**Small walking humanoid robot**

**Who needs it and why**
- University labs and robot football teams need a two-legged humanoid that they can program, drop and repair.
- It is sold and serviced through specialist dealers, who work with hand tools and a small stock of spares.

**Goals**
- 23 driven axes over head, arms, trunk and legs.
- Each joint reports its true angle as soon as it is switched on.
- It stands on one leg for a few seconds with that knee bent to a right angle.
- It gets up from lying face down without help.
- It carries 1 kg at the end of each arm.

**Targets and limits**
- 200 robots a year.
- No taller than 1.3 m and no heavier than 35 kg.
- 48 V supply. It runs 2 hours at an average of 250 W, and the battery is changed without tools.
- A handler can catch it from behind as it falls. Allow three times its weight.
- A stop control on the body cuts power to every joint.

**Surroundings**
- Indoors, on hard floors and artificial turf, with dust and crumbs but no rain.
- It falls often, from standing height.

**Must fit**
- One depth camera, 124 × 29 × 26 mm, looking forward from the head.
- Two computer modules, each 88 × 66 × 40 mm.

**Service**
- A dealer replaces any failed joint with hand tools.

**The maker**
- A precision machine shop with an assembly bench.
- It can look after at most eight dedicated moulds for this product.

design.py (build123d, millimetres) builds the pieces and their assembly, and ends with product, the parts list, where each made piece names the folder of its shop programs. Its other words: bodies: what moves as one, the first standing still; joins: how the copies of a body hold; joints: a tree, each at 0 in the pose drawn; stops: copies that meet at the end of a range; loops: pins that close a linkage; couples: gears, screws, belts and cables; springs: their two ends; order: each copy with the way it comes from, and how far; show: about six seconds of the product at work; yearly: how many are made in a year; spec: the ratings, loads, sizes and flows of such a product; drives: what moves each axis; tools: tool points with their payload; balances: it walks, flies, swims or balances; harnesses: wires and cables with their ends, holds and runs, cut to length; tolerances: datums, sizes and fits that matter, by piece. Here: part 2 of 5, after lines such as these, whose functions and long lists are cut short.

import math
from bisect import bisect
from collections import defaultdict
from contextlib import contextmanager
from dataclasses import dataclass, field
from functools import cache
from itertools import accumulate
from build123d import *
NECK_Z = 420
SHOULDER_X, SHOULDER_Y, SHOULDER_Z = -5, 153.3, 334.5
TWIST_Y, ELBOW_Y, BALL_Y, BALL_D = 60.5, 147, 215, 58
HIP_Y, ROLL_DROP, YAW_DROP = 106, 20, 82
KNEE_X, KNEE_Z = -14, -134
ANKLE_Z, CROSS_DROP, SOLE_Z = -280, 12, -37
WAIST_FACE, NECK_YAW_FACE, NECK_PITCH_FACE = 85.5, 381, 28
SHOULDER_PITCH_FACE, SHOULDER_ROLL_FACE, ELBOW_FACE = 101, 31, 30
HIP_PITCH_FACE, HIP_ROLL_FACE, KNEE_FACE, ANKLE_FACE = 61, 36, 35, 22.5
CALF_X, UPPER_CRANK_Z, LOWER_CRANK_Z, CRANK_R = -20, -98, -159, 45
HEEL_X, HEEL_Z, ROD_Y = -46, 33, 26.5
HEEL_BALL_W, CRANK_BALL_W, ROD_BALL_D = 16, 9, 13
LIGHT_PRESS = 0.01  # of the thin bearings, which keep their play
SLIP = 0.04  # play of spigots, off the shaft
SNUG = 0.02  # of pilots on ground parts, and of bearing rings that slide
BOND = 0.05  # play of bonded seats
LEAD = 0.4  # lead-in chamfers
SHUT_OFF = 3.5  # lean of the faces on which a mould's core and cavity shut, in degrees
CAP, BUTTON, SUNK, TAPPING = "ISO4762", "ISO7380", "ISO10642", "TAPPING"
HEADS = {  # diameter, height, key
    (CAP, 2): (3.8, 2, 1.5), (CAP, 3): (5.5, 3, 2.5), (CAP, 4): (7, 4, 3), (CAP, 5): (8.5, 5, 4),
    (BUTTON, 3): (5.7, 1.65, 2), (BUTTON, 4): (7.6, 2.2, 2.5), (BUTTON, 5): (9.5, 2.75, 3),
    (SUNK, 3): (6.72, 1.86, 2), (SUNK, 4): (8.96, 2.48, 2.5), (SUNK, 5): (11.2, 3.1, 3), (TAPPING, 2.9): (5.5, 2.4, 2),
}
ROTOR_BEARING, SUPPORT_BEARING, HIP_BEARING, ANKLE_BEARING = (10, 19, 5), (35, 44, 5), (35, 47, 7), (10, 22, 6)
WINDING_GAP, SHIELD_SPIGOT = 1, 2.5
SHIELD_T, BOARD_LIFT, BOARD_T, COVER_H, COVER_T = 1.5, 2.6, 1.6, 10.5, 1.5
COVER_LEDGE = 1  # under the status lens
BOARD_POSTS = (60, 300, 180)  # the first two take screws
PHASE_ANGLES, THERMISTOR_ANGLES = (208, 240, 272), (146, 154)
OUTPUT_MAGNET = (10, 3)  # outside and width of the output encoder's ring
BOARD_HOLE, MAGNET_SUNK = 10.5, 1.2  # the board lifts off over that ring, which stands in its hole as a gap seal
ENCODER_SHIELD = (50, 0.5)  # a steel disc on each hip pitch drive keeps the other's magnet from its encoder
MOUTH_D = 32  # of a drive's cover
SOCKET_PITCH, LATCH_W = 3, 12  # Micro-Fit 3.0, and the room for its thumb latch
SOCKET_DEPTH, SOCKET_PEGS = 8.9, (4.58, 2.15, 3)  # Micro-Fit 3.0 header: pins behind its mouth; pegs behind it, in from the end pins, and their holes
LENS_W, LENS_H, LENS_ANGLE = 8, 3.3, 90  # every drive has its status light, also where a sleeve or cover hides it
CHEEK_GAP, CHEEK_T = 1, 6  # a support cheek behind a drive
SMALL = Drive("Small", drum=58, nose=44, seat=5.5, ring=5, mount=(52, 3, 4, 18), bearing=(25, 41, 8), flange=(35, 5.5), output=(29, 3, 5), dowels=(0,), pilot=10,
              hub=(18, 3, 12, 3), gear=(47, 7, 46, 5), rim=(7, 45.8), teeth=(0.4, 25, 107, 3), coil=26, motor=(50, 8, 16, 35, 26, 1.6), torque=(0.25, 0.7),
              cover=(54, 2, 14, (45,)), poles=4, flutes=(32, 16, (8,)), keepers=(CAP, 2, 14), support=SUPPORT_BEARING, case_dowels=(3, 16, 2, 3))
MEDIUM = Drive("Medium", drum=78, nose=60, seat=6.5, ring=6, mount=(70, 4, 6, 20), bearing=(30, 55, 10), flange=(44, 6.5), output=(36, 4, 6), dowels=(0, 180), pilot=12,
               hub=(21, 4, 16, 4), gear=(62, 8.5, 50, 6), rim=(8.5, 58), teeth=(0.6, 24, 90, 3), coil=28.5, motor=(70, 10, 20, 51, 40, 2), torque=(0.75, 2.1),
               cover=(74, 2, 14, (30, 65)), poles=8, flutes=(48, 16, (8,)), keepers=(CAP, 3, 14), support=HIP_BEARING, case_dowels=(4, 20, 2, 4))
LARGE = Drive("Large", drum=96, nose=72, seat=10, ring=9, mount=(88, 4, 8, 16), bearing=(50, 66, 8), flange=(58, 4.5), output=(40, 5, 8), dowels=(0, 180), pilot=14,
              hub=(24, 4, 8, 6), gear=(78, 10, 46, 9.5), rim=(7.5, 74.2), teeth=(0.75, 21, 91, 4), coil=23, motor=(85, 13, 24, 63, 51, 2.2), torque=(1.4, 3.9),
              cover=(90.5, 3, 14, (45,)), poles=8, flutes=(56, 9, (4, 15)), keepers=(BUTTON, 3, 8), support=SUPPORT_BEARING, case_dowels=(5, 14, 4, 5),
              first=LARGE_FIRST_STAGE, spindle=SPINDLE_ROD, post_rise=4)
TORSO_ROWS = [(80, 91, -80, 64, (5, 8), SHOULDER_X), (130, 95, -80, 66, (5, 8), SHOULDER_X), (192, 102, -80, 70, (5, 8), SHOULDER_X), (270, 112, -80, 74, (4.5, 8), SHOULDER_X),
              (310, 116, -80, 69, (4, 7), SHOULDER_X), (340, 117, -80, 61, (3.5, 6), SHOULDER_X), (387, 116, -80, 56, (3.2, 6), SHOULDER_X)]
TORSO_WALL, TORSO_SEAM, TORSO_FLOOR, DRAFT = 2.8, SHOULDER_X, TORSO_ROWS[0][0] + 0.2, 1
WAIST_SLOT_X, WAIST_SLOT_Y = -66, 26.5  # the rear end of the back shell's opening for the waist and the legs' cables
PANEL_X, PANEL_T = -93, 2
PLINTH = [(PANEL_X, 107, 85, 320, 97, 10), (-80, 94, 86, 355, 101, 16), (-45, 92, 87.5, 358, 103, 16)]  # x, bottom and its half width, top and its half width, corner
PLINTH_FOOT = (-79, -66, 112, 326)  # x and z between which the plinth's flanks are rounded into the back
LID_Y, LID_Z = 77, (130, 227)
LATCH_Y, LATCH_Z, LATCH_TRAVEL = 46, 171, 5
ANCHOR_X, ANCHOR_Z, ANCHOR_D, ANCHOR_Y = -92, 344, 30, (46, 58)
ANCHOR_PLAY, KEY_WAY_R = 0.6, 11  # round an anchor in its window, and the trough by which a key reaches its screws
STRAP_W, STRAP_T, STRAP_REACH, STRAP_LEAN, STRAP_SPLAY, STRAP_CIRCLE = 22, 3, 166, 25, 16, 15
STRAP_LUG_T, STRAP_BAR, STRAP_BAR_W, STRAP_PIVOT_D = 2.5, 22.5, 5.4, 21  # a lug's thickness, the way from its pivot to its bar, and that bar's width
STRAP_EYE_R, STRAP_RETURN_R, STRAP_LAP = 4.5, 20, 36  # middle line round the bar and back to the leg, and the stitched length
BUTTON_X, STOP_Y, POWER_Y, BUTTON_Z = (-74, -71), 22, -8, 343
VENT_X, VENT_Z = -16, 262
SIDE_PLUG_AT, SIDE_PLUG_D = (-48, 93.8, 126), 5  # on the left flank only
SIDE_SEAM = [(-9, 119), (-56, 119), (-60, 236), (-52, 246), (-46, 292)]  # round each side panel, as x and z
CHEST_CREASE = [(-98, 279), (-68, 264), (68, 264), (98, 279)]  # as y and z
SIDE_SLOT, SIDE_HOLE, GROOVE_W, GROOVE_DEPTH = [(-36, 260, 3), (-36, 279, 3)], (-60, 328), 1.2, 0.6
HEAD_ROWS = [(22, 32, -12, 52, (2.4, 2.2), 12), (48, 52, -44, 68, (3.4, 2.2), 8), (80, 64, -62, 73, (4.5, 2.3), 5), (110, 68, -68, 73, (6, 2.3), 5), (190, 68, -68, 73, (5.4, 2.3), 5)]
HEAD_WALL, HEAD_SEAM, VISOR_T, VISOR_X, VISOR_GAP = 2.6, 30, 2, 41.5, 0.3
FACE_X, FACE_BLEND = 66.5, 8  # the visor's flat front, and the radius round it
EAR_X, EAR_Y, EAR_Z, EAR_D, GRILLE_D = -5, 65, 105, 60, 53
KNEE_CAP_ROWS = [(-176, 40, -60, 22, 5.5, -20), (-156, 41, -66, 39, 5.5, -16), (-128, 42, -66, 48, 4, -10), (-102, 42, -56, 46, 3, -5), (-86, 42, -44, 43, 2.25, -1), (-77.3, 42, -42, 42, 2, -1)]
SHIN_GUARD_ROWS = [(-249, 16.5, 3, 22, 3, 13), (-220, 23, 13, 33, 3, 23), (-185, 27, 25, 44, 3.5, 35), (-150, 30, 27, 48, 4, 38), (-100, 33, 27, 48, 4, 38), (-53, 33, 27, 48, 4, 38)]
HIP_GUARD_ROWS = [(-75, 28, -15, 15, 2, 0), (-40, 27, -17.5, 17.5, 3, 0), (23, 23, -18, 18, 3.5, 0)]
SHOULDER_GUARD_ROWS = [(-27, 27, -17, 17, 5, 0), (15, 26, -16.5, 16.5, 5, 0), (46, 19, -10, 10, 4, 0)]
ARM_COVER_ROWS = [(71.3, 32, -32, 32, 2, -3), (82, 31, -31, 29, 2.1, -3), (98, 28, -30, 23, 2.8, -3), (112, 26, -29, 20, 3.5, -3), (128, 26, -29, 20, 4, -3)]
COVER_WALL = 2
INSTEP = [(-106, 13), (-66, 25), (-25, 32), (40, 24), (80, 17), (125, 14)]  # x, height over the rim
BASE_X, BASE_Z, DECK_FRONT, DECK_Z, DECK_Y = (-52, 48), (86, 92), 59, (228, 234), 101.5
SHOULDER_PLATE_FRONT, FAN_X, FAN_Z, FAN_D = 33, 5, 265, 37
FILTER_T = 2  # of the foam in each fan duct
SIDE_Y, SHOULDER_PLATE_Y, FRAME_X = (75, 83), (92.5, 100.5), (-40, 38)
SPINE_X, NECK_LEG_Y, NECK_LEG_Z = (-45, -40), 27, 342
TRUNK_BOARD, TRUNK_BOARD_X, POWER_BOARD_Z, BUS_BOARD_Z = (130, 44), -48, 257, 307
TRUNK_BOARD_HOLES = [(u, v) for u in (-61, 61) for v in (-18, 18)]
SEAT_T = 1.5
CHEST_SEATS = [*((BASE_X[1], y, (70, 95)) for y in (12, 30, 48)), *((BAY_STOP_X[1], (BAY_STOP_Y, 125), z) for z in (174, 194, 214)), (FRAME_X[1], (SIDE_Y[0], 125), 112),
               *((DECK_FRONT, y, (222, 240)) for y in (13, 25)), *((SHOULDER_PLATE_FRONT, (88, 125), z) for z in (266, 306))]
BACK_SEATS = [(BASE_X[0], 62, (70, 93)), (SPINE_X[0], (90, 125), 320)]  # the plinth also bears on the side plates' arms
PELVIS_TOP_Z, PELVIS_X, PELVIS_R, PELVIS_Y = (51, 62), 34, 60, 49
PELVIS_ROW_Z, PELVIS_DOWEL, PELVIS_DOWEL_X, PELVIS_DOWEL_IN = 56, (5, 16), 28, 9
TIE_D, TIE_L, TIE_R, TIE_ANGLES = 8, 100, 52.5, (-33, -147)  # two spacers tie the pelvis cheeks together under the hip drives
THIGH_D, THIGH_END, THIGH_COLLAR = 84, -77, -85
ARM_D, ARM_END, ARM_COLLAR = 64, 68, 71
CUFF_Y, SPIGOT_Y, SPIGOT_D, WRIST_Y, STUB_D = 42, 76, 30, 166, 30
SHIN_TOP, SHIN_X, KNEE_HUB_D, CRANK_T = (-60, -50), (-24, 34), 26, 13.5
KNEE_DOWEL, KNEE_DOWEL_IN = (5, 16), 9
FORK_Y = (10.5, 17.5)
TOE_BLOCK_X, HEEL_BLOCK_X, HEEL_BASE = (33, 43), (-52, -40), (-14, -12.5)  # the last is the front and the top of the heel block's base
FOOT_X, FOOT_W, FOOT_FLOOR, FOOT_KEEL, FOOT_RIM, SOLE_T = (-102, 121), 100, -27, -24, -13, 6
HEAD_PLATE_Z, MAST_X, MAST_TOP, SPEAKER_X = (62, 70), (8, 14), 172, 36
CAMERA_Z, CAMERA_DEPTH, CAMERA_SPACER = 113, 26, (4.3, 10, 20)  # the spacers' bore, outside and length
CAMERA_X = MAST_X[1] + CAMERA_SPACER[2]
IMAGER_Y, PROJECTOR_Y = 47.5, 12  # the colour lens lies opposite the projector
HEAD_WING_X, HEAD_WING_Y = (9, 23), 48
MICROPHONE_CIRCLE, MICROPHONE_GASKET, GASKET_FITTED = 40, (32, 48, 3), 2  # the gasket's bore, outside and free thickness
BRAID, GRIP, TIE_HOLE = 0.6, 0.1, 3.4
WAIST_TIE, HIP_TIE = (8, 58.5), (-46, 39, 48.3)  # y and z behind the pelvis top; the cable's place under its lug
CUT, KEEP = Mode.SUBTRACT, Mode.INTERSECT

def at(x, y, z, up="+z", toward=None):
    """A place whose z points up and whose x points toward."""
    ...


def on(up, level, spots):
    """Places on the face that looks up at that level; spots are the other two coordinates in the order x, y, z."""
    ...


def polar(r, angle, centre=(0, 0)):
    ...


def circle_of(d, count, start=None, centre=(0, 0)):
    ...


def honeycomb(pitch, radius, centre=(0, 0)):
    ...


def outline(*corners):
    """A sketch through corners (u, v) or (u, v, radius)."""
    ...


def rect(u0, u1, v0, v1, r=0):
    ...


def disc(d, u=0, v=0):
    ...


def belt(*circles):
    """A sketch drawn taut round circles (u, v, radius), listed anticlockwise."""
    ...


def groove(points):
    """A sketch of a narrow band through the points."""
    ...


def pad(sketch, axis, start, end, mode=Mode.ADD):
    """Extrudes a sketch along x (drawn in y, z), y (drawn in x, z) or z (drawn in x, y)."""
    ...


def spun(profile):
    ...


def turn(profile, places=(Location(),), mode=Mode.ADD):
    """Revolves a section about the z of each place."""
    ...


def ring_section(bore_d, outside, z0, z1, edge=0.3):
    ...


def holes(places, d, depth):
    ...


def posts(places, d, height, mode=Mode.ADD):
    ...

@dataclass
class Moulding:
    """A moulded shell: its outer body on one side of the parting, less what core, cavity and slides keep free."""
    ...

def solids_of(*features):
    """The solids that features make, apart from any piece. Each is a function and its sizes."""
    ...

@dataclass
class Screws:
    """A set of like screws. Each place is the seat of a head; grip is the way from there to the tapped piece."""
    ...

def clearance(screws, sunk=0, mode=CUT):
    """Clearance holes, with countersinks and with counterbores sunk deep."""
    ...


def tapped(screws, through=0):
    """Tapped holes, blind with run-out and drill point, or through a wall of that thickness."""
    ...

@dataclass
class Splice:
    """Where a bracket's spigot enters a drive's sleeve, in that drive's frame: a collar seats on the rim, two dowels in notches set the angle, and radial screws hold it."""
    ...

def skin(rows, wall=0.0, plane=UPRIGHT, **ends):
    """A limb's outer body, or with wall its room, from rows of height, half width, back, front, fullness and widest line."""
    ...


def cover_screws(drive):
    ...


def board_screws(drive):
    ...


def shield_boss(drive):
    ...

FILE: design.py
def shield_section(drive):
    z, hub, boss = -drive.shield, 2 * ROTOR_BEARING[2] - drive.shield, shield_boss(drive)
    front, rear, seat = drive.motor[0] + BOND - SLIP, drive.motor[0] - SLIP, ROTOR_BEARING[1] + SNUG
    return [(seat, hub, 0.3), (boss, hub, 0.3), (boss, z + SHIELD_SPIGOT), (front, z + SHIELD_SPIGOT, 0.2), (front, z), (drive.drum, z), (drive.drum, z - SHIELD_T), (rear, z - SHIELD_T),
            (rear, -drive.board, 0.3), (16.6, -drive.board), (16.6, z), (seat, z)]


def make_end_shield(drive):
    """Both rotor bearings are bonded into its hub; a ring on each face centres housing and cover. The driver board seats all round on the rear ring, and so shuts the code disc in."""
    inside = drive.motor[0] - 2
    with BuildPart() as shield:
        turn(shield_section(drive))
        lands = [belt((*polar(drive.post_r, a), 2.6), (*polar(drive.drum / 2, a), 2.6)) for a in BOARD_POSTS]
        pad(disc(inside) - disc(shield_boss(drive)), "z", -drive.shield, SHIELD_SPIGOT - drive.shield, CUT)
        with BuildSketch(mode=Mode.PRIVATE) as pocket:
            add(disc(inside) - lands)
            fillet([v for v in pocket.vertices() if math.hypot(v.X, v.Y) > inside / 2 - 0.01 and abs(v.Y) > 1], 1.6)
        pad(pocket.sketch, "z", -drive.board, -drive.shield - SHIELD_T, CUT)
        for angles, d in ((PHASE_ANGLES, 3.4), (THERMISTOR_ANGLES, 1.6)):
            holes(on("-z", -drive.board, [polar(drive.lead_r, a) for a in angles]), d, 6)
        clearance(cover_screws(drive))
        tapped(board_screws(drive), through=6)
    return shield.part


def make_driver_board(drive):
    with BuildPart() as board:
        pad(disc(2 * drive.board_r) - disc(BOARD_HOLE), "z", 0, BOARD_T)
        for radius, angles, d in ((drive.post_r, BOARD_POSTS[:2], 2.2), (drive.lead_r, PHASE_ANGLES, 1.6), (drive.lead_r, THERMISTOR_ANGLES, 0.7)):
            holes(on("+z", BOARD_T, [polar(radius, -a) for a in angles]), d, BOARD_T)
        behind, inset, d = SOCKET_PEGS
        aside = (drive.poles - 1) * SOCKET_PITCH / 2 - inset
        holes(on("+z", BOARD_T, both([(socket_mouth(drive) - behind, aside)])), d, BOARD_T)
    return board.part


def cover_section(drive, journal):
    rim, back, inside, mouth = -drive.shield - SHIELD_T, -drive.length, drive.motor[0], MOUTH_D
    shaft, shoulder, tip = drive.support[0] + LIGHT_PRESS, drive.support[0] + 3, -drive.length - CHEEK_GAP - drive.support[2]
    boss = [(shoulder, back), (shoulder, back - CHEEK_GAP), (shaft, back - CHEEK_GAP), (shaft, tip, LEAD), (mouth, tip, LEAD)] if journal else [(mouth, back, LEAD)]
    ledge = back + LENS_H + COVER_LEDGE
    return [(inside, rim, 0.3), (drive.drum, rim, 0.3), (drive.drum, back, 0.8), *boss, (mouth, back + COVER_T), (inside - 3, back + COVER_T), (inside - 3, ledge), (inside, ledge)]


def lens_place(drive):
    return Rot(0, 0, LENS_ANGLE) * at((drive.drum - LENS_W) / 2, 0, LENS_H - drive.length, "-z")


def make_rear_cover(drive, journal=False):
    with BuildPart() as cover:
        turn(cover_section(drive, journal))
        half = drive.socket_half + (0.7 if drive is MEDIUM else 1.5)
        pad(rect(socket_mouth(drive) - 3.2, drive.drum, -half, half, 2.2), "z", -drive.length, -drive.board - 0.8, CUT)
        pad(Rot(0, 0, LENS_ANGLE) * rect(drive.drum / 2 - LENS_W - BOND, drive.drum, -LENS_W / 2 - BOND, LENS_W / 2 + BOND, 2.3), "z", -drive.length, LENS_H - drive.length, CUT)
        screws = cover_screws(drive)
        radius = HEADS[CAP, screws.d][0] / 2 + 0.5
        for x, y, _ in (p.position for p in screws.places):
            pad(belt((x, y, radius), (1.2 * x, 1.2 * y, radius)), "z", -drive.length, screws.d + 0.2 - drive.length, CUT)
        clearance(screws)
    return cover.part


def socket_mouth(drive):
    """How far from the axis the radial socket opens."""
    return round(math.sqrt(drive.board_r**2 - drive.socket_half**2) - 0.5, 1)


def lens_moulding():
    with BuildPart(mode=Mode.PRIVATE) as body:
        loft([(Pos(0, 0, z) * rect(-half, half, -half, half, 2.3)).face() for z, half in ((0, LENS_W / 2), (LENS_H - 0.3, LENS_W / 2 - 0.1))])
    return Moulding("+z", 0, body.part, spun([(0, -1), (5.2, -1), (4.8, 1.5), (0, 1.5)]))


def make_status_lens():
    return lens_moulding().piece()


def make_ring(bore_d, outside, height, edge=0.2):
    with BuildPart() as ring:
        turn(ring_section(bore_d, outside, 0, height, edge))
    return ring.part


def make_flat_ring(bore_d, outside, thickness):
    with BuildPart() as ring:
        pad(disc(outside) - disc(bore_d), "z", 0, thickness)
    return ring.part


def make_encoder_shield():
    with BuildPart() as shield:
        pad(disc(ENCODER_SHIELD[0]), "z", 0, ENCODER_SHIELD[1])
    return shield.part


def spindle_length(drive):
    return drive.board + BOARD_T - MAGNET_SUNK + OUTPUT_MAGNET[1]


def make_spindle(drive):
    """Turns with the output: it carries the output encoder's magnet, and at shoulder pitch the arm's cable."""
    outside, inside, _ = drive.spindle
    with BuildPart() as spindle:
        pad(disc(outside) - disc(inside) if inside else disc(outside), "z", -spindle_length(drive), 0)
    return spindle.part


def make_pin(d, length):
    with BuildPart() as pin:
        turn([(0, 0), (d, 0, 0.3), (d, length, 0.3), (0, length)])
    return pin.part


def make_screw(kind, d, length):
    head, height, key = HEADS[kind, d]
    crown = {CAP: [(d, 0), (head, 0), (head, height, d / 12), (0, height)], SUNK: [(d, -height), (head, 0), (0, 0)]}.get(
        kind, [(d, 0), (head, 0), (head, height * 0.2), (head * 0.85, height * 0.6), (head * 0.5, height), (0, height)])
    with BuildPart() as screw:
        turn([(0, -length), (d, -length, d / 8), *crown])
        with BuildSketch(Plane.XY.offset(crown[-1][1])):
            RegularPolygon(key / 2, 6, major_radius=False)
        extrude(amount=-0.55 * height, mode=CUT)
    return screw.part


# ================================================================ drives and screws, each in the frame of its link
WAIST_DRIVE = at(0, 0, WAIST_FACE, "-z", "-x")
NECK_YAW_DRIVE = at(0, 0, NECK_YAW_FACE, "+z", "-x")
NECK_PITCH_DRIVE = at(0, NECK_PITCH_FACE, 0, "+y", "-x")
SHOULDER_PITCH_DRIVE = at(SHOULDER_X, SHOULDER_PITCH_FACE, SHOULDER_Z, "+y", "-z") * Rot(0, 0, -45)
SHOULDER_ROLL_DRIVE = at(SHOULDER_ROLL_FACE, 0, 0, "+x", "+z")
TWIST_DRIVE = at(0, 0, 0, "-y", "-x")
ELBOW_DRIVE = at(0, ELBOW_Y, ELBOW_FACE, "+z", "-y")
HIP_PITCH_DRIVE = at(0, HIP_PITCH_FACE, 0, "+y", "+z") * Rot(0, 0, -45)
HIP_ROLL_DRIVE = at(HIP_ROLL_FACE, 0, -ROLL_DROP, "+x", "+z")
HIP_YAW_DRIVE = at(0, 0, 0, "+z", "-x")
KNEE_DRIVE = at(KNEE_X, KNEE_FACE, KNEE_Z, "+y", "+z") * Rot(0, 0, 45)
UPPER_ANKLE_DRIVE = at(CALF_X, ANKLE_FACE, UPPER_CRANK_Z, "+y", "+z") * Rot(0, 0, -135)
LOWER_ANKLE_DRIVE = at(CALF_X, -ANKLE_FACE, LOWER_CRANK_Z, "-y", "+z") * Rot(0, 0, 45)

# The same output faces, seen from the links that they turn
NECK_OUTPUT = at(0, 0, NECK_YAW_FACE - NECK_Z, "+z", "-y")
HEAD_OUTPUT = at(0, NECK_PITCH_FACE, 0, "+y", "+z")
SHOULDER_OUTPUT = at(0, SHOULDER_PITCH_FACE - SHOULDER_Y, 0, "+y", "-z")
SHOULDER_YOKE_OUTPUT, TWIST_OUTPUT = at(SHOULDER_ROLL_FACE, 0, 0, "+x", "+y"), at(0, TWIST_Y, 0, "-y", "-x")
ELBOW_OUTPUT = at(0, 0, ELBOW_FACE, "+z", "+y")
HIP_OUTPUT = at(0, HIP_PITCH_FACE - HIP_Y, 0, "+y", "+z")
HIP_YOKE_OUTPUT, YAW_OUTPUT = at(HIP_ROLL_FACE, 0, 0, "+x", "+z"), at(0, 0, -YAW_DROP)
KNEE_OUTPUT = at(0, KNEE_FACE, 0, "+y", "+z")
SHOULDER_SCREW, CRANK_SCREW, NECK_SCREW = 25, 16, 12  # lengths of output screws through thick or thin links
HIP_DEEPER = 2  # the hip block takes the knee's screws, set this much deeper so that their heads clear the roll drive


def rear_cheek(face, drive):
    """Outer and inner face of the support cheek behind a drive. Its screws bear flat, in clearance holes, so it settles on its bearing before they are tightened."""
    inner = face - drive.length - CHEEK_GAP
    return inner - drive.support[2] - 1, inner


HEAD_CHEEK, SHOULDER_CHEEK, ELBOW_CHEEK = (rear_cheek(face, SMALL) for face in (NECK_PITCH_FACE, SHOULDER_ROLL_FACE, ELBOW_FACE))
HIP_CHEEK, KNEE_CHEEK = rear_cheek(HIP_ROLL_FACE, MEDIUM), rear_cheek(KNEE_FACE, LARGE)


def both(spots, k=1):
    """The spots and their mirror images in coordinate k."""
    return [tuple(-v if i == k and side < 0 else v for i, v in enumerate(spot)) for side in (1, -1) for spot in spots]


def flanks(level, spots):
    return on("+y", level, spots) + on("-y", -level, spots)


# Torso
BASE_SCREWS = Screws(SUNK, 4, 14, 6, on("-z", BASE_Z[0], both([(-28, 79), (-4, 79), (20, 79)])))
DECK_SCREWS = Screws(SUNK, 4, 14, 6, on("+z", DECK_Z[1], both([(-28, 79), (28, 79)])))
SHOULDER_PLATE_SCREWS = Screws(CAP, 4, 10, 2, on("-z", DECK_Z[1] - 2, both([(-20, 96.5), (20, 96.5)])))
SPINE_SCREWS = Screws(CAP, 4, 12, 5, on("-x", SPINE_X[0], both([(96.5, 240), (96.5, 292), (96.5, 313)], 0)))
NECK_PLATE_SCREWS = Screws(CAP, 4, 12, 5, on("-x", SPINE_X[0], both([(NECK_LEG_Y, NECK_LEG_Z + 5), (NECK_LEG_Y, 372)], 0)))
STRAP_BRACKET_SCREWS = Screws(SUNK, 4, 14, 5, on("+x", SPINE_X[1], both([(52, ANCHOR_Z - 6), (52, ANCHOR_Z + 6)], 0)))
STRAP_SCREWS = Screws(CAP, 3, 12, 6, on("+y", ANCHOR_Y[1] + 6, circle_of(STRAP_CIRCLE, 4, 45 - STRAP_LEAN, (ANCHOR_X, ANCHOR_Z))))
COMPUTER_SCREWS = Screws(SUNK, 3, 12, 6, on("-z", -6, [(x, y) for x in (-34, 34) for y in (-24, 24)]))
FAN_SCREWS = Screws(CAP, 3, 16, 10, on("+z", 10, [(x, y) for x in (-16, 16) for y in (-16, 16)]))
FAN = at(FAN_X, SHOULDER_PLATE_Y[0], FAN_Z, "-y")
SIDE_PLUG = at(*SIDE_PLUG_AT, "+y")
DOCK_SCREWS = Screws(CAP, 3, 12, 6, on("+z", DECK_Z[1], both([(53, 13)])))
IMU_AT = (-14, 57)
IMU_SCREWS = Screws(CAP, 3, 8, 3, on("+z", BASE_Z[1] + 3, [(IMU_AT[0] + x, IMU_AT[1]) for x in (-16, 16)]))
IMU_SOCKET = at(*IMU_AT, BASE_Z[1] + 12)
POWER_BOARD, BUS_BOARD = (at(TRUNK_BOARD_X, 0, z, "-x", "-y") for z in (POWER_BOARD_Z, BUS_BOARD_Z))
TRUNK_BOARD_SCREWS = [Screws(CAP, 3, 8, BOARD_T, [board * p for p in on("+z", BOARD_T, TRUNK_BOARD_HOLES)]) for board in (POWER_BOARD, BUS_BOARD)]
CHEST_SCREWS, BACK_SCREWS = ([Screws(SUNK, 3, length, y - face, flanks(y, [(x, z)])) for (x, y, z), face, length in zip(heads, (SIDE_Y[1], SHOULDER_PLATE_Y[1], DECK_Y), (16, 20, 10))]
                             for heads in ([(31, 94, 132), (22, 114, 292)], [(-33, 92.5, 110), (-33, 115, 302), (-38, 106.2, 231)]))
PANEL_SCREWS = Screws(TAPPING, 2.9, 9.5, PANEL_T, on("-x", PANEL_X - PANEL_T, both([(70, 118), (85, 217), (89, 313)], 0)))
LID_SCREWS = Screws(TAPPING, 2.9, 9.5, PANEL_T, on("-x", PANEL_X - PANEL_T, both([(68, 156), (68, 219)], 0)))
# Head
HEAD_ARM_SCREWS = Screws(SUNK, 3, 10, 5, on("+y", NECK_PITCH_FACE + 5, [(-14, 66), (0, 66)]))
HEAD_CHEEK_SCREWS = Screws(CAP, 3, 10, 3, on("-y", HEAD_CHEEK[1] - 3, [(-14, 66), (0, 66)]))
MAST_SCREWS = Screws(CAP, 3, 14, 8, on("-z", HEAD_PLATE_Z[0], both([(sum(MAST_X) / 2, 14)])))
CAMERA_SCREWS = Screws(CAP, 4, 30, CAMERA_X - MAST_X[0], on("-x", MAST_X[0], both([(IMAGER_Y, CAMERA_Z)], 0)))  # the depth camera's two M4 holes, 95 apart
MICROPHONE_SCREWS = Screws(BUTTON, 3, 8, BOARD_T, on("+z", MAST_TOP + BOARD_T, both([(sum(MAST_X) / 2, 6)])))
MICROPHONES = circle_of(MICROPHONE_CIRCLE, 6, 0)
CAMERA_SOCKET, MICROPHONE_SOCKET, SPEAKER_SOCKET = at(CAMERA_X, 0, CAMERA_Z, "-x"), at(-12, -14, MAST_TOP - 5, "-z"), at(-12, 14, MAST_TOP - 5, "-z")
SKULL_SCREWS = Screws(CAP, 3, 8, 3, on("-x", -43, both([(14, 66)], 0)))
TEMPLE_SCREWS = Screws(CAP, 3, 10, 4, on("-z", HEAD_PLATE_Z[0] - 4, both([(sum(HEAD_WING_X) / 2, 42)])))
FACE_SCREWS = Screws(CAP, 3, 10, 4, on("-z", HEAD_PLATE_Z[0] - 4, both([(40, 18)])))
# Arm
SHOULDER_CHEEK_SCREWS = Screws(CAP, 3, 10, 3, on("-x", SHOULDER_CHEEK[1] - 3, both([(TWIST_Y - 5, 13)])))
SHOULDER_GUARD_SCREWS = Screws(CAP, 3, 8, 3, on("-x", SHOULDER_CHEEK[0] - 3, both([(30, 14)])))
SHOULDER_FRONT_SCREWS = Screws(BUTTON, 3, 6, 1.5, on("+x", SHOULDER_ROLL_FACE + 6.5, both([(38, 11)])))
ARM_SPLICE = Splice(SMALL, ARM_D, ARM_END, ARM_COLLAR, (4, 8, 4))
ARM_SLEEVE_SCREWS = ARM_SPLICE.screws(TWIST_DRIVE)
HOOD_SCREWS = Screws(CAP, 2, 8, 5.2, on("-x", -36.2, both([(22, 8)])))
ARM_COVER_SCREWS = [Screws(CAP, 3, 8, 3, on(up, x, [(88, 0)])) for up, x in (("+x", 19), ("-x", -19))]
ELBOW_CHEEK_SCREWS = Screws(CAP, 3, 10, 3, on("-z", ELBOW_CHEEK[1] - 3, both([(9, 38)], 0)))
FOREARM_SCREWS = Screws(CAP, 3, 8, 3, on("+z", 18, [(0, 50.2)]) + on("-z", -18, [(0, 50.2)]))
TIP_SCREWS = Screws(TAPPING, 2.9, 9.5, 2.5, [at(0, WRIST_Y + 10, side * (STUB_D / 2 + 2.5), up) for side, up in ((1, "+z"), (-1, "-z"))])

# Pelvis and leg
PELVIS_CHEEK_Y = (HIP_PITCH_FACE - LARGE.seat, HIP_PITCH_FACE - LARGE.seat + LARGE.ring)
PELVIS_SCREWS = Screws(BUTTON, 5, 16, 6, on("+y", PELVIS_CHEEK_Y[0] + 6, both([(6, PELVIS_ROW_Z), (18, PELVIS_ROW_Z)], 0)))
PELVIS_DOWELS = on("+y", PELVIS_CHEEK_Y[0], both([(PELVIS_DOWEL_X, PELVIS_ROW_Z)], 0))
TIE_SPOTS = [polar(TIE_R, a) for a in TIE_ANGLES]
TIE_SCREWS = Screws(CAP, 4, 16, 6, on("+y", TIE_L / 2 + 6, TIE_SPOTS))
PELVIS_COVER_SCREWS = Screws(CAP, 3, 10, 4, on("-x", -PELVIS_X - 4, both([(27, 56)], 0)))
HIP_CHEEK_SCREWS = Screws(CAP, 5, 10, 3, on("-x", HIP_CHEEK[1] - 3, both([(25, -69.5), (25, -59.5)], 0)))
HIP_GUARD_SCREWS = Screws(CAP, 3, 16, 11, on("-x", HIP_CHEEK[0] - 11, [(0, -36), (0, -62)]))
FRONT_GUARD_SCREWS = Screws(BUTTON, 3, 8, 3, on("+x", HIP_ROLL_FACE + 9, [(0, -36), (0, -58)]))
THIGH_SPLICE = Splice(MEDIUM, THIGH_D, -THIGH_END, -THIGH_COLLAR, (5, 10, 8))
THIGH_SCREWS = THIGH_SPLICE.screws(HIP_YAW_DRIVE)
KNEE_CAP_SCREWS = Screws(BUTTON, 3, 8, 2, flanks(41.4, [(0, -81.5)]))
KNEE_ROW_Z = sum(SHIN_TOP) / 2
KNEE_DOWELS = on("+y", KNEE_FACE, [(SHIN_X[0] + KNEE_DOWEL[0], KNEE_ROW_Z), (SHIN_X[1] - KNEE_DOWEL[0], KNEE_ROW_Z)])
OUTER_CHEEK_SCREWS = Screws(BUTTON, 5, 14, 4, on("+y", KNEE_FACE + 4, [(x, KNEE_ROW_Z) for x in (-7, 5, 17)]))
INNER_CHEEK_SCREWS = Screws(BUTTON, 5, 14, 3, on("-y", KNEE_CHEEK[1] - 3, [(x, KNEE_ROW_Z) for x in (-2, 12, 26)]))
KNEE_COVER_SCREWS = Screws(CAP, 3, 8, 3, on("-y", KNEE_CHEEK[0] - 3, [(19, -42), (-19, -24)]))
CALF_SCREWS = Screws(BUTTON, 3, 6, 1.4, on("-x", -54.4, [(0, UPPER_CRANK_Z - 11), (0, LOWER_CRANK_Z + 11)]))
SHIN_GUARD_SCREWS = Screws(CAP, 3, 8, 3, on("+x", 43, [(0, -74), (0, -150)]))
CRANK_PIN_SCREW = Screws(BUTTON, 5, 14, CRANK_BALL_W, [at(CRANK_R, 0, ROD_Y - ANKLE_FACE - CRANK_BALL_W / 2, "-z")])
HEEL_SCREWS = Screws(BUTTON, 5, 25, HEEL_BALL_W, flanks(ROD_Y + HEEL_BALL_W / 2, [(HEEL_X, HEEL_Z)]))
ANKLE_PIN_SCREWS = Screws(BUTTON, 4, 8, 1, [at(0, 0, FORK_Y[1] + 1), at(0, 0, -FORK_Y[1] - 1, "-z")])
FOOT_BOTTOM = SOLE_Z + SOLE_T
TOE_BLOCK_SCREWS, HEEL_BLOCK_SCREWS = (Screws(SUNK, 4, 14, FOOT_KEEL - FOOT_BOTTOM, on("-z", FOOT_BOTTOM, both([(x, 14) for x in rows])))
                                       for rows in ([sum(TOE_BLOCK_X) / 2], [HEEL_X, HEEL_BASE[0] - 5]))
FOOT_COVER_SCREWS, HEEL_COVER_SCREWS = (Screws(TAPPING, 2.9, 9.5, 3, on("-z", FOOT_RIM - 3, both(spots))) for spots in ([(-32, 42), (78, 34)], [(-82, 38)]))


# ================================================================ shells and covers
@cache
def torso_body(wall=0):
    """The torso with the raised plinth on its back; with wall, the room inside."""
    floor = TORSO_FLOOR + wall
    with BuildPart(mode=Mode.PRIVATE) as torso:
        add(skin(TORSO_ROWS, wall, start=(10, "flat"), end=(33, "dome"), draft=DRAFT))
        pad(outline((TORSO_SEAM - 100, floor + 2), (TORSO_SEAM, floor), (TORSO_SEAM + 100, floor + 2), (TORSO_SEAM, 0)), "y", -130, 130, CUT)
        rims = [Plane.YZ.offset(x + wall * (x < -50)) * outline((wall - w0, z0 + wall, r - wall), (w0 - wall, z0 + wall, r - wall), (w1 - wall, z1 - wall, r - wall), (wall - w1, z1 - wall, r - wall))
                for x, z0, w0, z1, w1, r in PLINTH]
        loft([rim.face() for rim in rims], ruled=True)
        if not wall:
            with BuildPart(mode=Mode.PRIVATE) as foot:
                add(torso.part)
                pad(rect(*PLINTH_FOOT), "y", -130, 130, KEEP)
                fillet(foot.edges().filter_by(lambda edge: edge.length > 200).filter_by_position(Axis.X, PLINTH_FOOT[0] + 1, PLINTH_FOOT[1] - 1), TORSO_WALL / 2)
            pad(rect(*PLINTH_FOOT), "y", -130, 130, CUT)
            add(foot.part)
        if wall == TORSO_WALL:
            fillet(torso.faces().sort_by(Axis.X)[0].edges(), wall / 2)
            fillet(torso.edges().filter_by(GeomType.LINE, reverse=True).filter_by_position(Axis.Z, floor, floor + 2), wall)
    return torso.part


def bosses(screws, d, outer, height=30):
    """Screw bosses that rise from the frame to a cover's wall."""
    with BuildPart(mode=Mode.PRIVATE) as part:
        posts([p * Pos(0, 0, -screws.grip) for p in screws.places], d, height)
        add(outer, mode=KEEP)
    return part.part


def skin_deep(*prism):
    """The steel that sinks a sketch into the torso's surface."""
    return list((solids_of((pad, *prism))[0] - torso_body(GROOVE_DEPTH)).solids())


def seat_ribs(side, seats):
    """Drafted ribs, left and right, from the frame to the wall of chest (side 1) or back."""
    ribs = []
    for x, *across in seats:
        (y0, y1), (z0, z1) = (v if isinstance(v, tuple) else (v - SEAT_T / 2, v + SEAT_T / 2) for v in across)
        for flank in (1, -1):
            sections = [Plane.YZ.offset(x + side * run) * rect(flank * (y0 - grow), flank * (y1 + grow), z0 - grow, z1 + grow) for run, grow in ((0, 0), (50, 0.55))]
            ribs.append(Solid.make_loft([section.wire() for section in sections]))
    return ribs


def torso_moulding(side, screws, windows=(), recesses=(), stubs=()):
    """Chest (side 1) or back. The seam runs through the openings for neck, waist and shoulders; a pair of ribs bears on the frame at each screw."""
    mouth = WAIST_SLOT_Y - WAIST_SLOT_X * math.tan(math.radians(SHUT_OFF))
    waist_slot = outline((0, -mouth), (0, mouth), (WAIST_SLOT_X, WAIST_SLOT_Y, 8), (WAIST_SLOT_X, -WAIST_SLOT_Y, 8))
    openings = solids_of((pad, belt((0, 0, 34.5), (TORSO_SEAM, 0, 34.7)) if side > 0 else belt((TORSO_SEAM, 0, 34.7), (-28, 0, 31)), "z", 362, 400),
                         (pad, belt((0, 0, 28), (-20, 0, 29)) if side > 0 else waist_slot, "z", 70, 88),
                         (posts, flanks(100, [(SHOULDER_X, SHOULDER_Z)]), 44, 30), *windows)
    ribs, sides = [], {}
    for pull, flank in (("+y", 1), ("-y", -1)):
        sets = [Screws(s.kind, s.d, s.length, 6, [p for p in s.places if p.position.Y * flank > 0]) for s in screws]
        for s, own in zip(screws, sets):
            x, y, z = own.places[0].position
            foot = y - flank * s.grip
            for level in (z - 4.5, z + 4.5):
                rib = [Plane.YZ.offset(x + side * run) * rect(foot - flank * lean, flank * 125, level - half, level + half) for run, half, lean in ((-5, 0.7, -0.1), (55, 1.3, 0.5))]
                ribs.append(Solid.make_loft([section.wire() for section in rib]) & torso_body(1.4))
        vents = [spot for spot in honeycomb(8, 25, (VENT_X - 1, VENT_Z)) if 3.5 < (spot[0] - TORSO_SEAM) * side < 23]
        pins = solids_of((posts, on(pull, 102 * flank, vents), 5, 24), *((clearance, own, 10, Mode.ADD) for own in sets))
        block = rect(TORSO_SEAM, TORSO_SEAM + side * 58, 100, 310)
        if side < 0:
            pins += skin_deep(groove(SIDE_SEAM), "y", 80 * flank, 126 * flank) + solids_of((pad, belt(*SIDE_SLOT) + disc(4.5, *SIDE_HOLE), "y", 104 * flank, 126 * flank))
            pins += solids_of((posts, [SIDE_PLUG * Pos(0, 0, -6)], SIDE_PLUG_D, 12)) if flank > 0 else []
            block += rect(SIDE_HOLE[0] - 3, SIDE_HOLE[0] + 8, 300, SIDE_HOLE[1] + 4)
        sides[pull] = solids_of((pad, block, "y", 60 * flank, 170 * flank))[0], pins
    return Moulding("+x" if side > 0 else "-x", TORSO_SEAM + 0.15 * side, torso_body(), torso_body(TORSO_WALL) - [*ribs, *stubs], openings, list(recesses), sides)


@cache
def chest_moulding():
    return torso_moulding(1, CHEST_SCREWS, recesses=skin_deep(groove(CHEST_CREASE), "x", 40, 90), stubs=seat_ribs(1, CHEST_SEATS))


def anchor_window(side):
    """The core's steel for the window round a strap anchor; it widens into the torso."""
    half, lean = ANCHOR_D / 2 + ANCHOR_PLAY, math.tan(math.radians(SHUT_OFF))
    rims = [Plane.YZ.offset(ANCHOR_X + run) * rect(side * (ANCHOR_Y[0] - 3 - run * lean), side * (ANCHOR_Y[1] + 11 + run * lean), ANCHOR_Z - half - run * lean, ANCHOR_Z + half + run * lean) for run in (-2, 30)]
    return Solid.make_loft([rim.wire() for rim in rims])


def key_way(side, wall=0):
    """The trough beside a strap anchor; with wall, what backs it inside."""
    r = KEY_WAY_R + wall
    return solids_of((pad, belt((ANCHOR_X, ANCHOR_Z, r), (-110, ANCHOR_Z, r + 1)), "y", side * ANCHOR_Y[1], side * 120))[0] - anchor_window(side)


@cache
def back_moulding():
    mouths = [p * at(0, 0, -PANEL_T, "-z") for p in PANEL_SCREWS.places]
    service = rect(-LID_Y - 1, LID_Y + 1, LID_Z[0] - 1, 308, 4)
    windows = [(pad, service, "x", PANEL_X - 1, PANEL_X + 4)]
    recesses = [(turn, [(0, -1), (2.4, -1), (2.2, 9), (0, 9)], mouths)]
    stubs = [(turn, [(0, 1), (6.4, 1), (6, 10.5), (0, 10.5)], mouths)]
    for side in (1, -1):
        windows.append((add, anchor_window(side)))
        recesses.append((add, key_way(side)))
        stubs.append((add, key_way(side, TORSO_WALL)))
    buttons = skin_deep(belt((-26, BUTTON_Z, 11.5), (26, BUTTON_Z, 11.5)), "x", -100, -76)
    buttons += [pin - torso_body(TORSO_WALL) for pin in solids_of((posts, on("-x", -70, [(STOP_Y, BUTTON_Z), (POWER_Y, BUTTON_Z)]), 19.5, 26))]
    return torso_moulding(-1, BACK_SCREWS, windows, solids_of(*recesses) + buttons, solids_of(*stubs) + seat_ribs(-1, BACK_SEATS))


def make_chest_shell():
    return chest_moulding().piece()


def make_back_shell():
    return back_moulding().piece()


def duct_rim(wall):
    return outline((FRAME_X[0] + wall, 250 + wall / 2, 6), (-27 + wall / 2, 236 + wall, 6), (24.5 - wall, 236 + wall, 6 - wall), (24.5 - wall, 286.4 - wall, 6 - wall), (FRAME_X[0] + wall, 286.4 - wall, 6 - wall))


def make_fan_filter():
    """Open-cell foam, 45 pores to the inch, that fills the duct from wall to wall. Drawn about its middle, it serves both sides"""
    with BuildPart() as foam:
        pad(duct_rim(1), "y", -FILTER_T / 2, FILTER_T / 2)
    return foam.part


def make_fan_duct():
    """Bonded to the shoulder plate, it reaches the shells round vents and side slot: the fan draws only outside air, which leaves at neck and back"""
    y = SHOULDER_PLATE_Y[1]
    with BuildPart() as duct:
        pad(duct_rim(0), "y", y, y + 15)
        add(torso_body(TORSO_WALL + 0.4), mode=KEEP)
        pad(duct_rim(1), "y", y + 1, y + 15, CUT)
        pad(disc(FAN_D, FAN_X, FAN_Z), "y", y, y + 1, CUT)
        posts(on("-y", y, [(p.position.X, p.position.Z) for p in moved(FAN_SCREWS, FAN).places]), 2.2, 1.2)  # pegs in the fan's screw holes
    return duct.part


def make_back_panel():
    _, z0, w0, z1, w1, r = PLINTH[0]
    with BuildPart() as panel:
        pad(outline((-w0, z0, r), (w0, z0, r), (w1, z1, r), (-w1, z1, r)), "x", PANEL_X - PANEL_T, PANEL_X)
        pad(rect(-LID_Y - 0.5, LID_Y + 0.5, LID_Z[0] - 0.5, LID_Z[1] + 0.5, 3.5) + rect(-37, 37, 276, 285, 2), "x", PANEL_X - PANEL_T, PANEL_X, CUT)
        clearance(PANEL_SCREWS)
    return panel.part


def make_back_pad():
    with BuildPart() as strip:
        pad(belt((-34, 0, 4.5), (34, 0, 4.5)), "z", 0, 1.5)
    return strip.part


def make_battery_lid():
    with BuildPart() as lid:
        pad(rect(-LID_Y, LID_Y, *LID_Z, 3), "x", PANEL_X - PANEL_T, PANEL_X)
        for y in (LATCH_Y, -LATCH_Y):
            pad(rect(y - 13, y + 13, LATCH_Z - 12, LATCH_Z + 12, 2), "x", PANEL_X - PANEL_T, PANEL_X, CUT)
        clearance(LID_SCREWS)
    return lid.part


def strap_bends():
    """Half of the strap's middle line: the crown's radius, the leg, and the angle by which the end turns on past the bar until it meets the leg again."""
    splay = math.radians(STRAP_SPLAY)
    across = ANCHOR_Y[1] + STRAP_LUG_T / 2 + STRAP_EYE_R * math.cos(splay)
    along = STRAP_REACH - STRAP_BAR - STRAP_EYE_R * math.sin(splay)
    crown = (across - along * math.tan(splay)) / (math.cos(splay) - (1 - math.sin(splay)) * math.tan(splay))
    closing = math.degrees(math.acos(1 - (2 * STRAP_EYE_R - STRAP_T - GRIP) / (STRAP_EYE_R + STRAP_RETURN_R)))
    return crown, (across - crown * math.cos(splay)) / math.sin(splay), closing


def make_strap():
    """Webbing; each end goes round a lug's bar and is box-stitched back on its leg. The stitches are not drawn"""
    crown, leg, closing = strap_bends()
    with BuildPart() as strap:
        with BuildSketch(Plane.XY.offset(-STRAP_W / 2)):
            with BuildLine():
                tips = []
                for t in (STRAP_T / 2, -STRAP_T / 2):
                    arch = JernArc((STRAP_REACH + t, 0), (0, 1), crown + t, 90 - STRAP_SPLAY)
                    side = PolarLine(arch @ 1, leg, 180 - STRAP_SPLAY)
                    eye = JernArc(side @ 1, side % 1, STRAP_EYE_R + t, 180 + closing)
                    back = JernArc(eye @ 1, eye % 1, STRAP_RETURN_R - t, -closing)
                    tips.append(PolarLine(back @ 1, STRAP_LAP, -STRAP_SPLAY) @ 1)
                Line(*tips)
                mirror(about=Plane.XZ)
            make_face()
        extrude(amount=STRAP_W, dir=(0, 0, 1))
    return strap.part


@cache
def head_body(wall=0):
    return skin(HEAD_ROWS, wall, end=(68, "dome"))


@cache
def head_shell():
    ears = flanks(EAR_Y, [(EAR_X, EAR_Z)])
    with BuildPart(mode=Mode.PRIVATE) as shell:
        add(head_body())
        turn([(0, -14), (EAR_D + 2, -14), (EAR_D + 2, 0, 0.8), (0, 0)], ears)
        posts(ears, EAR_D + 0.4, 10, CUT)
        with BuildPart(mode=CUT):
            add(head_body(HEAD_WALL))
            pad(rect(-100, 100, 0, 200), "y", 2 - EAR_Y, EAR_Y - 2, KEEP)
        holes(ears, GRILLE_D - 5, 15)
        pad(outline((-90, 0), (90, 0), (90, 24), (44, 24, 20), (0, 55, 30), (-90, 60)), "y", -80, 80, CUT)  # open below, for the neck
    return shell.part


def face_outline(inset=0):
    """The visor, seen from the side."""
    return outline((VISOR_X + inset, 132.5 - inset, 6), (VISOR_X + inset, 84, 40), (52 + inset, 40 + inset, 5), (100, 38 + inset), (100, 135 - inset))


@cache
def face_body(wall=0):
    """The head with the visor's flat front."""
    with BuildPart(mode=Mode.PRIVATE) as face:
        add(head_body(wall))
        split(bisect_by=Plane.YZ.offset(FACE_X - wall), keep=Keep.BOTTOM)
        fillet(face.faces().sort_by(Axis.X)[-1].edges(), FACE_BLEND - wall)
    return face.part


def make_head_back_shell():
    """Screwed to the head plate at the nape and at both temples; a ring in its crown leads each microphone to its own port"""
    under, crown, (inner, outer, _) = HEAD_PLATE_Z[0], MAST_TOP + BOARD_T + GASKET_FITTED, MICROPHONE_GASKET
    with BuildPart() as shell:
        add(head_shell())
        split(bisect_by=Plane.YZ.offset(HEAD_SEAM - 0.15), keep=Keep.BOTTOM)
        add(bosses(SKULL_SCREWS, 13, head_body(1)))
        with BuildPart():
            for side in (1, -1):
                pad(outline((side * 36, under), (side * 62, under), (side * 62, under - 13), (side * 48, under - 13), (side * 36, under - 6)), "x", *HEAD_WING_X)
            turn(ring_section(inner, outer, crown, crown + 20, 1))
            add(head_body(1), mode=KEEP)
        clearance(SKULL_SCREWS, 25)
        clearance(TEMPLE_SCREWS, 10)
        holes(on("+z", crown + 20, MICROPHONES), 2, 20)
        with BuildPart(mode=CUT):  # the crease over each ear
            pad((disc(102, EAR_X, EAR_Z) - disc(99.6, EAR_X, EAR_Z)) & rect(-40, 40, EAR_Z + 30, 200), "y", -80, 80)
            add(head_body(0.6), mode=CUT)
    return shell.part


def seam_lip(ahead, *depths):
    """A section of the face shell's lip, which backs the skull's edge over the crown and at both cheeks; depths count from the inside of the wall"""
    seam = Plane.YZ.offset(HEAD_SEAM)
    outer, inner = (section(head_body(HEAD_WALL + depth), seam, mode=Mode.PRIVATE) for depth in depths)
    return Pos(ahead, 0, 0) * (outer - inner - seam * (rect(-80, 80, 0, 66) + rect(-80, 80, 87, 146)))


def make_head_front_shell():
    with BuildPart() as shell:
        add(head_shell())
        split(bisect_by=Plane.YZ.offset(HEAD_SEAM + 0.15), keep=Keep.TOP)
        with BuildPart():  # the land behind the visor, a bar that bears on the head plate's nose, and two lugs under that plate
            pad(face_outline(-3), "y", -80, 80)
            add(face_body(VISOR_T + 1.8), mode=CUT)
            pad(rect(60, 80, -23, 23), "z", HEAD_PLATE_Z[0] - FACE_SCREWS.grip, HEAD_PLATE_Z[1])
            for x, y, z in (p.position for p in FACE_SCREWS.places):
                pad(belt((x, y, 4), (70, y, 4)), "z", z, HEAD_PLATE_Z[0])
            extrude(seam_lip(-4, 0.25, 2.25), 11, dir=(1, 0, 0))
            extrude(seam_lip(0.5, -1, 1), 6.5, dir=(1, 0, 0))  # its root
            add(head_body(1.2), mode=KEEP)
        with BuildPart(mode=CUT):  # the visor's rebate
            pad(face_outline(), "y", -80, 80)
            add(face_body(VISOR_T + BOND), mode=CUT)
        pad(rect(46, 100, CAMERA_Z - 16, CAMERA_Z + 16, 3), "y", -80, 80, CUT)
        clearance(FACE_SCREWS)
    return shell.part


def visor_moulding():
    """Smoked polycarbonate, clear to infrared, from a polished, straight-pull tool; the core forms its edge. The camera looks through the flat front, which bends no ray."""
    edge = solids_of((pad, rect(VISOR_X - 2, 85, 20, 185) - face_outline(VISOR_GAP), "y", -80, 80))
    return Moulding("+x", VISOR_X + VISOR_GAP, face_body(), face_body(VISOR_T), edge)


def make_visor():
    return visor_moulding().piece()


EAR_RING = [(GRILLE_D, 0), (EAR_D, 0), (EAR_D, 2, 0.5), (GRILLE_D, 2, 0.3)]


def make_ear_ring():
    with BuildPart() as ring:
        turn(EAR_RING)
    return ring.part


def make_ear_grille():
    with BuildPart() as grille:
        pad(disc(GRILLE_D - 0.2), "z", 0, 1)
        holes(on("+z", 1, honeycomb(4, 22)), 2, 1)
    return grille.part


def make_hip_guard():
    """Covers the cable from the hip roll axis down the rear cheek."""
    shape = dict(plane=Plane((HIP_CHEEK[0], 0, 0), x_dir=(0, 0, 1), z_dir=(-1, 0, 0)), start=(3, "flat"), end=(22, "z"), side=1)
    with BuildPart() as guard:
        add(skin(HIP_GUARD_ROWS, **shape))
        add(skin(HIP_GUARD_ROWS, 1.6, **shape), mode=CUT)
        add(bosses(HIP_GUARD_SCREWS, 8.5, skin(HIP_GUARD_ROWS, 0.8, **shape)))
        clearance(HIP_GUARD_SCREWS, 10)
        pad(rect(-15, 15, -90, -68, 3), "x", HIP_CHEEK[0] - 20, HIP_CHEEK[0] + 1, CUT)  # cable mouth
    return guard.part


def make_hip_front_guard():
    x = HIP_ROLL_FACE + 6
    with BuildPart() as guard:
        pad(belt((0, 0, 24), (-27, -71, 4), (27, -71, 4)), "x", x, x + 5)
        fillet(guard.edges().group_by(Axis.X)[-1], 3.5)
        pad(belt((0, 0, 21), (-25, -69, 3), (25, -69, 3)) - [disc(10, 0, p.position.Z) for p in FRONT_GUARD_SCREWS.places], "x", x, x + 3, CUT)
        clearance(FRONT_GUARD_SCREWS, 5)
    return guard.part


def make_shoulder_guard():
    """Covers the cable from the shoulder roll axis along the rear cheek."""
    shape = dict(plane=Plane((SHOULDER_CHEEK[0], 0, 0), x_dir=(0, 1, 0), z_dir=(-1, 0, 0)), start=(26, "z"), end=(3, "flat"), side=1)
    with BuildPart() as guard:
        add(skin(SHOULDER_GUARD_ROWS, **shape))
        add(skin(SHOULDER_GUARD_ROWS, 1.6, **shape), mode=CUT)
        add(bosses(SHOULDER_GUARD_SCREWS, 8.5, skin(SHOULDER_GUARD_ROWS, 0.8, **shape)))
        clearance(SHOULDER_GUARD_SCREWS, 15)
        pad(rect(36, 60, -3.5, 3.5, 3), "x", SHOULDER_CHEEK[0] - 20, SHOULDER_CHEEK[0] + 1, CUT)  # cable mouth
    return guard.part


def make_shoulder_front_guard():
    x = SHOULDER_ROLL_FACE + 5
    with BuildPart() as guard:
        pad(belt((0, 0, 22), (TWIST_Y - 6, -17, 5), (TWIST_Y - 6, 17, 5)), "x", x, x + 3.2)
        fillet(guard.edges().group_by(Axis.X)[-1], 2.6)
        pad(belt((0, 0, 19), (14, 0, 18)), "x", x, x + 1.4, CUT)
        clearance(SHOULDER_FRONT_SCREWS, 3)
    return guard.part


def make_arm_cover(front):
    screws = ARM_COVER_SCREWS[not front]
    with BuildPart() as cover:
        add(skin(ARM_COVER_ROWS, plane=ALONG_ARM))
        with BuildPart(mode=CUT):
            add(skin(ARM_COVER_ROWS, 1.6, plane=ALONG_ARM))
            for side in (1, -1):
                pad(disc(104, 0, ELBOW_Y), "z", side * 23.8, side * 40, CUT)
        split(bisect_by=Plane.YZ.offset(0.15 if front else -0.15), keep=Keep.TOP if front else Keep.BOTTOM)
        add(bosses(screws, 10, skin(ARM_COVER_ROWS, 0.8, plane=ALONG_ARM)))
        pad(disc(68, 0, ELBOW_Y), "z", -40, 40, CUT)
        pad(rect(-16.4, 16.4, ELBOW_Y - 34.4, ELBOW_Y), "z", -40, 40, CUT)
        for side in (1, -1):  # flats under the elbow's cheeks
            pad(disc(94, 0, ELBOW_Y), "z", side * 25.4, side * 40, CUT)
        clearance(screws, 15)
    return cover.part


ALONG_ARM = Plane((0, 0, 0), x_dir=(0, 1, 0), z_dir=(1, 0, 0))
ARM_AXIS = at(0, 0, 0, "+y")


def forearm_moulding():
    """One of two like halves; two ribs sit on the elbow yoke's spigot."""
    r, end, seat = STUB_D / 2, BALL_Y + 18, SPIGOT_D / 2 + BOND
    with BuildPart(mode=Mode.PRIVATE) as body:
        with BuildSketch():
            with BuildLine():
                Spline((22, CUFF_Y + 1), (25, 58), (26, 80), (23, 122), (19.5, 158))
                Polyline((19.5, 158), (21, 160), (21, WRIST_Y - 0.2), (r, WRIST_Y), (r, end - 6), (r - 4, end - 0.4), (0, end), (0, CUFF_Y - 0.2), (21, CUFF_Y + 0.2), (22, CUFF_Y + 1))
            make_face()
        revolve(axis=Axis.Y)
    with BuildPart(mode=Mode.PRIVATE) as room:
        with BuildSketch():
            with BuildLine():
                Spline((23.6, SPIGOT_Y), (23.2, 92), (20.6, 122), (17.2, 158))
                Polyline((17.2, 158), (18.4, 161), (18.4, WRIST_Y - 2.6), (r - 2.4, WRIST_Y - 2.4), (r - 2.4, end - 7), (r - 5.4, end - 2.8), (0, end - 2.4), (0, CUFF_Y - 4),
                         (seat, CUFF_Y - 4), (seat, CUFF_Y + 2.2), (20, CUFF_Y + 2.4), (22.6, 58), (23.5, SPIGOT_Y - 2),
                         (seat, SPIGOT_Y - 1.8), (seat, SPIGOT_Y - 0.3), (23.6, SPIGOT_Y))
            make_face()
        revolve(axis=Axis.Y)
        split(bisect_by=Plane((0, CUFF_Y - 2, 0), z_dir=Vector(0, 1, 0).rotate(Axis.X, -SHUT_OFF)))
        turn([(0, -2.95), (8.4, -2.95), (9, 8), (0, 8)], FOREARM_SCREWS.places, CUT)
        turn([(0, -11.5), (5.8, -11.5), (6.2, -3), (0, -3)], TIP_SCREWS.places, CUT)
    pins = solids_of((turn, [(0, -4), (3.4, -4), (3.5, 0), (6, 0), (6.4, 10), (0, 10)], FOREARM_SCREWS.places[:1]), (turn, [(0, -10), (2.2, -10), (2.4, 0), (0, 0)], TIP_SCREWS.places[:1]))
    return Moulding("+z", 0, body.part, room.part, recesses=pins)


def make_forearm_shell():
    return forearm_moulding().piece()


STUB = [(0, WRIST_Y), (STUB_D + 2 * BOND, WRIST_Y), (STUB_D + 2 * BOND, BALL_Y + 12), (STUB_D - 8, BALL_Y + 18.2), (0, BALL_Y + 18.2)]  # the ball's socket


def make_ball_tip():
    r = BALL_D / 2
    neck = polar(r, -42, (0, BALL_Y))
    with BuildPart() as tip:
        with BuildSketch():
            with BuildLine():
                ThreePointArc((0, BALL_Y + r), (r, BALL_Y), neck)
                Spline(neck, (19.5, 186), (20, 175), (21, WRIST_Y))
                Polyline((21, WRIST_Y), (0, WRIST_Y), (0, BALL_Y + r))
            make_face()
        revolve(axis=Axis.Y)
        turn(STUB, [ARM_AXIS], CUT)
        turn([(0, -4), (3.3, -4), (3.5, 0), (6, 0), (6.3, 5), (0, 5)], TIP_SCREWS.places, CUT)
    return tip.part


def pelvis_outline(wall=0):
    r = PELVIS_R - wall
    return belt((0, 2, r), (r - 12, 50 - wall, 12), (12 - r, 50 - wall, 12))


def make_pelvis_cover():
    """The rear half of the band round the hip drives; the front half is the same piece."""
    with BuildPart() as cover:
        pad(pelvis_outline(), "y", -PELVIS_Y, PELVIS_Y)
        chamfer(cover.faces().filter_by(Axis.Y).edges(), 5)
        with BuildPart(mode=CUT) as room:
            pad(pelvis_outline(COVER_WALL), "y", COVER_WALL - PELVIS_Y, PELVIS_Y - COVER_WALL)
            chamfer(room.faces().filter_by(Axis.Y).edges(), 4)
        pad(disc(LARGE.drum + 2) + rect(-PELVIS_X, 70, 0, 70) + rect(-0.15, 70, -70, 70), "y", -60, 60, CUT)
        x, z = TIE_SPOTS[1]
        pad(belt((x, z, TIE_D / 2 + 0.3), (0, z, TIE_D / 2 + 0.3)), "y", -60, 60, CUT)
        with BuildPart(mode=Mode.PRIVATE) as inside:
            pad(pelvis_outline(1), "y", -40, 40)
        add(bosses(PELVIS_COVER_SCREWS, 9, inside.part))
        clearance(PELVIS_COVER_SCREWS, 30)
        pad(rect(-56, -20, -21, 21, 5), "z", 50, 70, CUT)  # cables from the torso
        for side in (1, -1):
            pad(belt((HIP_TIE[0], HIP_TIE[2], 6), (-30, HIP_TIE[2], 6)), "y", side * 38, side * 50, CUT)  # cable to the hip
        surface = pelvis_outline(-1) - pelvis_outline(GROOVE_DEPTH)
        pad(surface & rect(-70, 0, -70, 3), "y", -0.5, 0.5, CUT)  # seams
        pad(surface & rect(-70, 0, 2.5, 3.5), "y", -50, 50, CUT)
    return cover.part

def make_knee_cap():
    with BuildPart() as cap:
        add(skin(KNEE_CAP_ROWS))
        add(skin(KNEE_CAP_ROWS, COVER_WALL), mode=CUT)
        add(bosses(KNEE_CAP_SCREWS, 8, skin(KNEE_CAP_ROWS, 1), 4))
        pad(rect(-90, KNEE_X + 8, -200, -60) + disc(70, KNEE_X, KNEE_Z) + rect(-90, KNEE_X + SHIN_X[1] + 1.5, -200, KNEE_Z), "y", -60, 60, CUT)
        pad(rect(5, 60, THIGH_COLLAR - 0.3, -60), "y", -60, 60, CUT)  # leaves two ears beside the collar
        pad(disc(LARGE.drum + 4, KNEE_X, KNEE_Z), "y", -34.5, 34.5, CUT)
        clearance(KNEE_CAP_SCREWS, 5)
    return cap.part


def knee_cheek_outline(inset=0):
    return outline((SHIN_X[0] + inset, -63 + inset, 3), (SHIN_X[1] - inset, -63 + inset, 3), (33 - inset, 0), (0, 20), polar(33 - inset, 205), (SHIN_X[0] + inset, -27, 14)) + disc(66 - 2 * inset)


def make_knee_cable_cover():
    """Covers the cable from the knee's axis down to the back of the upper ankle drive, over whose plug it is deepest."""
    y = KNEE_CHEEK[0]

    def body(wall):
        with BuildPart(mode=Mode.PRIVATE) as part:
            pad(belt((0, 0, 30 - wall), (CALF_X, UPPER_CRANK_Z, 22 - wall), (23, -52, 9 - wall)), "y", y - 30, y)
            split(bisect_by=Plane((0, y - 17 + wall, 0), z_dir=Vector(0, 1, 0).rotate(Axis.X, -3)))
            fillet(part.faces().sort_by(Axis.Y)[0].edges(), 6 - wall)
        return part.part

    with BuildPart() as cover:
        add(body(0))
        add(body(1.4), mode=CUT)
        add(bosses(KNEE_COVER_SCREWS, 8.4, body(0.7)))
        clearance(KNEE_COVER_SCREWS, 20)
        pad(rect(-60, 60, -140, -64), "y", y - 1, y, CUT)
        pad(rect(-60, -28, -64, -25), "y", y - 2, y, CUT)  # the thigh's collar, when the knee is folded
    return cover.part


def make_shin_guard():
    with BuildPart() as guard:
        add(skin(SHIN_GUARD_ROWS, side=1))
        add(skin(SHIN_GUARD_ROWS, COVER_WALL, side=1), mode=CUT)
        add(bosses(SHIN_GUARD_SCREWS, 10, skin(SHIN_GUARD_ROWS, 1, side=1)))
        clearance(SHIN_GUARD_SCREWS, 10)
    return guard.part


def make_calf_cover():
    """Slides on from behind; its outer flank closes the back of the lower ankle drive, both cranks stay free, and its round top clears the thigh's cable."""
    top, bottom, half, edge = UPPER_CRANK_Z + 33, LOWER_CRANK_Z - 35, 35.5, CALF_X - 6
    flank = half + 3  # clears the lower drive's outlet socket
    with BuildPart() as cover:
        for wall, mode in ((0, Mode.ADD), (1.8, CUT)):
            with BuildPart(mode=mode) as body:
                pad(outline((wall - 54.8, bottom + wall, 26 - wall), (14, bottom + wall), (14, top - wall), (wall - 54.8, top - wall, 32 - wall)), "y", wall - half, flank - wall)
                fillet([e for e in body.faces().filter_by(Axis.Y).edges() if e.center().X < 13], 5 - wall)
        front = rect(edge, 20, bottom - 1, top + 1)
        pad(front, "y", -40, flank - 1.8, CUT)
        pad(front + disc(46, CALF_X, UPPER_CRANK_Z) - disc(58, CALF_X, LOWER_CRANK_Z), "y", 28, 40, CUT)
        pad(disc(46, CALF_X, LOWER_CRANK_Z) + belt((CALF_X, UPPER_CRANK_Z, 22.5), (0, 0, 30.5)), "y", -40, -28, CUT)
        pad(rect(-60, 0, bottom - 1, LOWER_CRANK_Z - 12), "y", -5.6, 5.6, CUT)  # the shin's rear strut
        holes(on("+y", flank, circle_of(SMALL.drum - LENS_W - 2, 2, 45, (CALF_X, LOWER_CRANK_Z))), 6, 3)  # status light, for either hand
        holes(on("-x", -55, [(y, LOWER_CRANK_Z - 20) for y in (12 - half, flank - 12)]), 3.5, 8)  # two ports in its lower end
        clearance(CALF_SCREWS, 3)
    return cover.part


def foot_outline(inset=0):
    x0, x1, half = FOOT_X[0] + inset, FOOT_X[1] - inset, FOOT_W / 2 - inset
    return outline((x0, 2 - half, 24 - inset), (40, -half, 300), (x1, 7 - half, 42 - inset), (x1, half - 7, 42 - inset), (40, half, 300), (x0, half - 2, 24 - inset))


@cache
def shoe(wall=0):
    with BuildPart(mode=Mode.PRIVATE) as body:
        with BuildSketch(Plane.XZ):
            with BuildLine():
                top = Spline(*[(x, FOOT_RIM + high - wall) for x, high in INSTEP])
                Polyline(top @ 1, (INSTEP[-1][0], FOOT_RIM - wall), (INSTEP[0][0], FOOT_RIM - wall), top @ 0)
            make_face()
        extrude(amount=FOOT_W, both=True)
        pad(foot_outline(wall), "z", SOLE_Z, 40, KEEP)
        fillet(body.faces().sort_by(Axis.Z)[-1].edges(), 12 - wall)
    return body.part
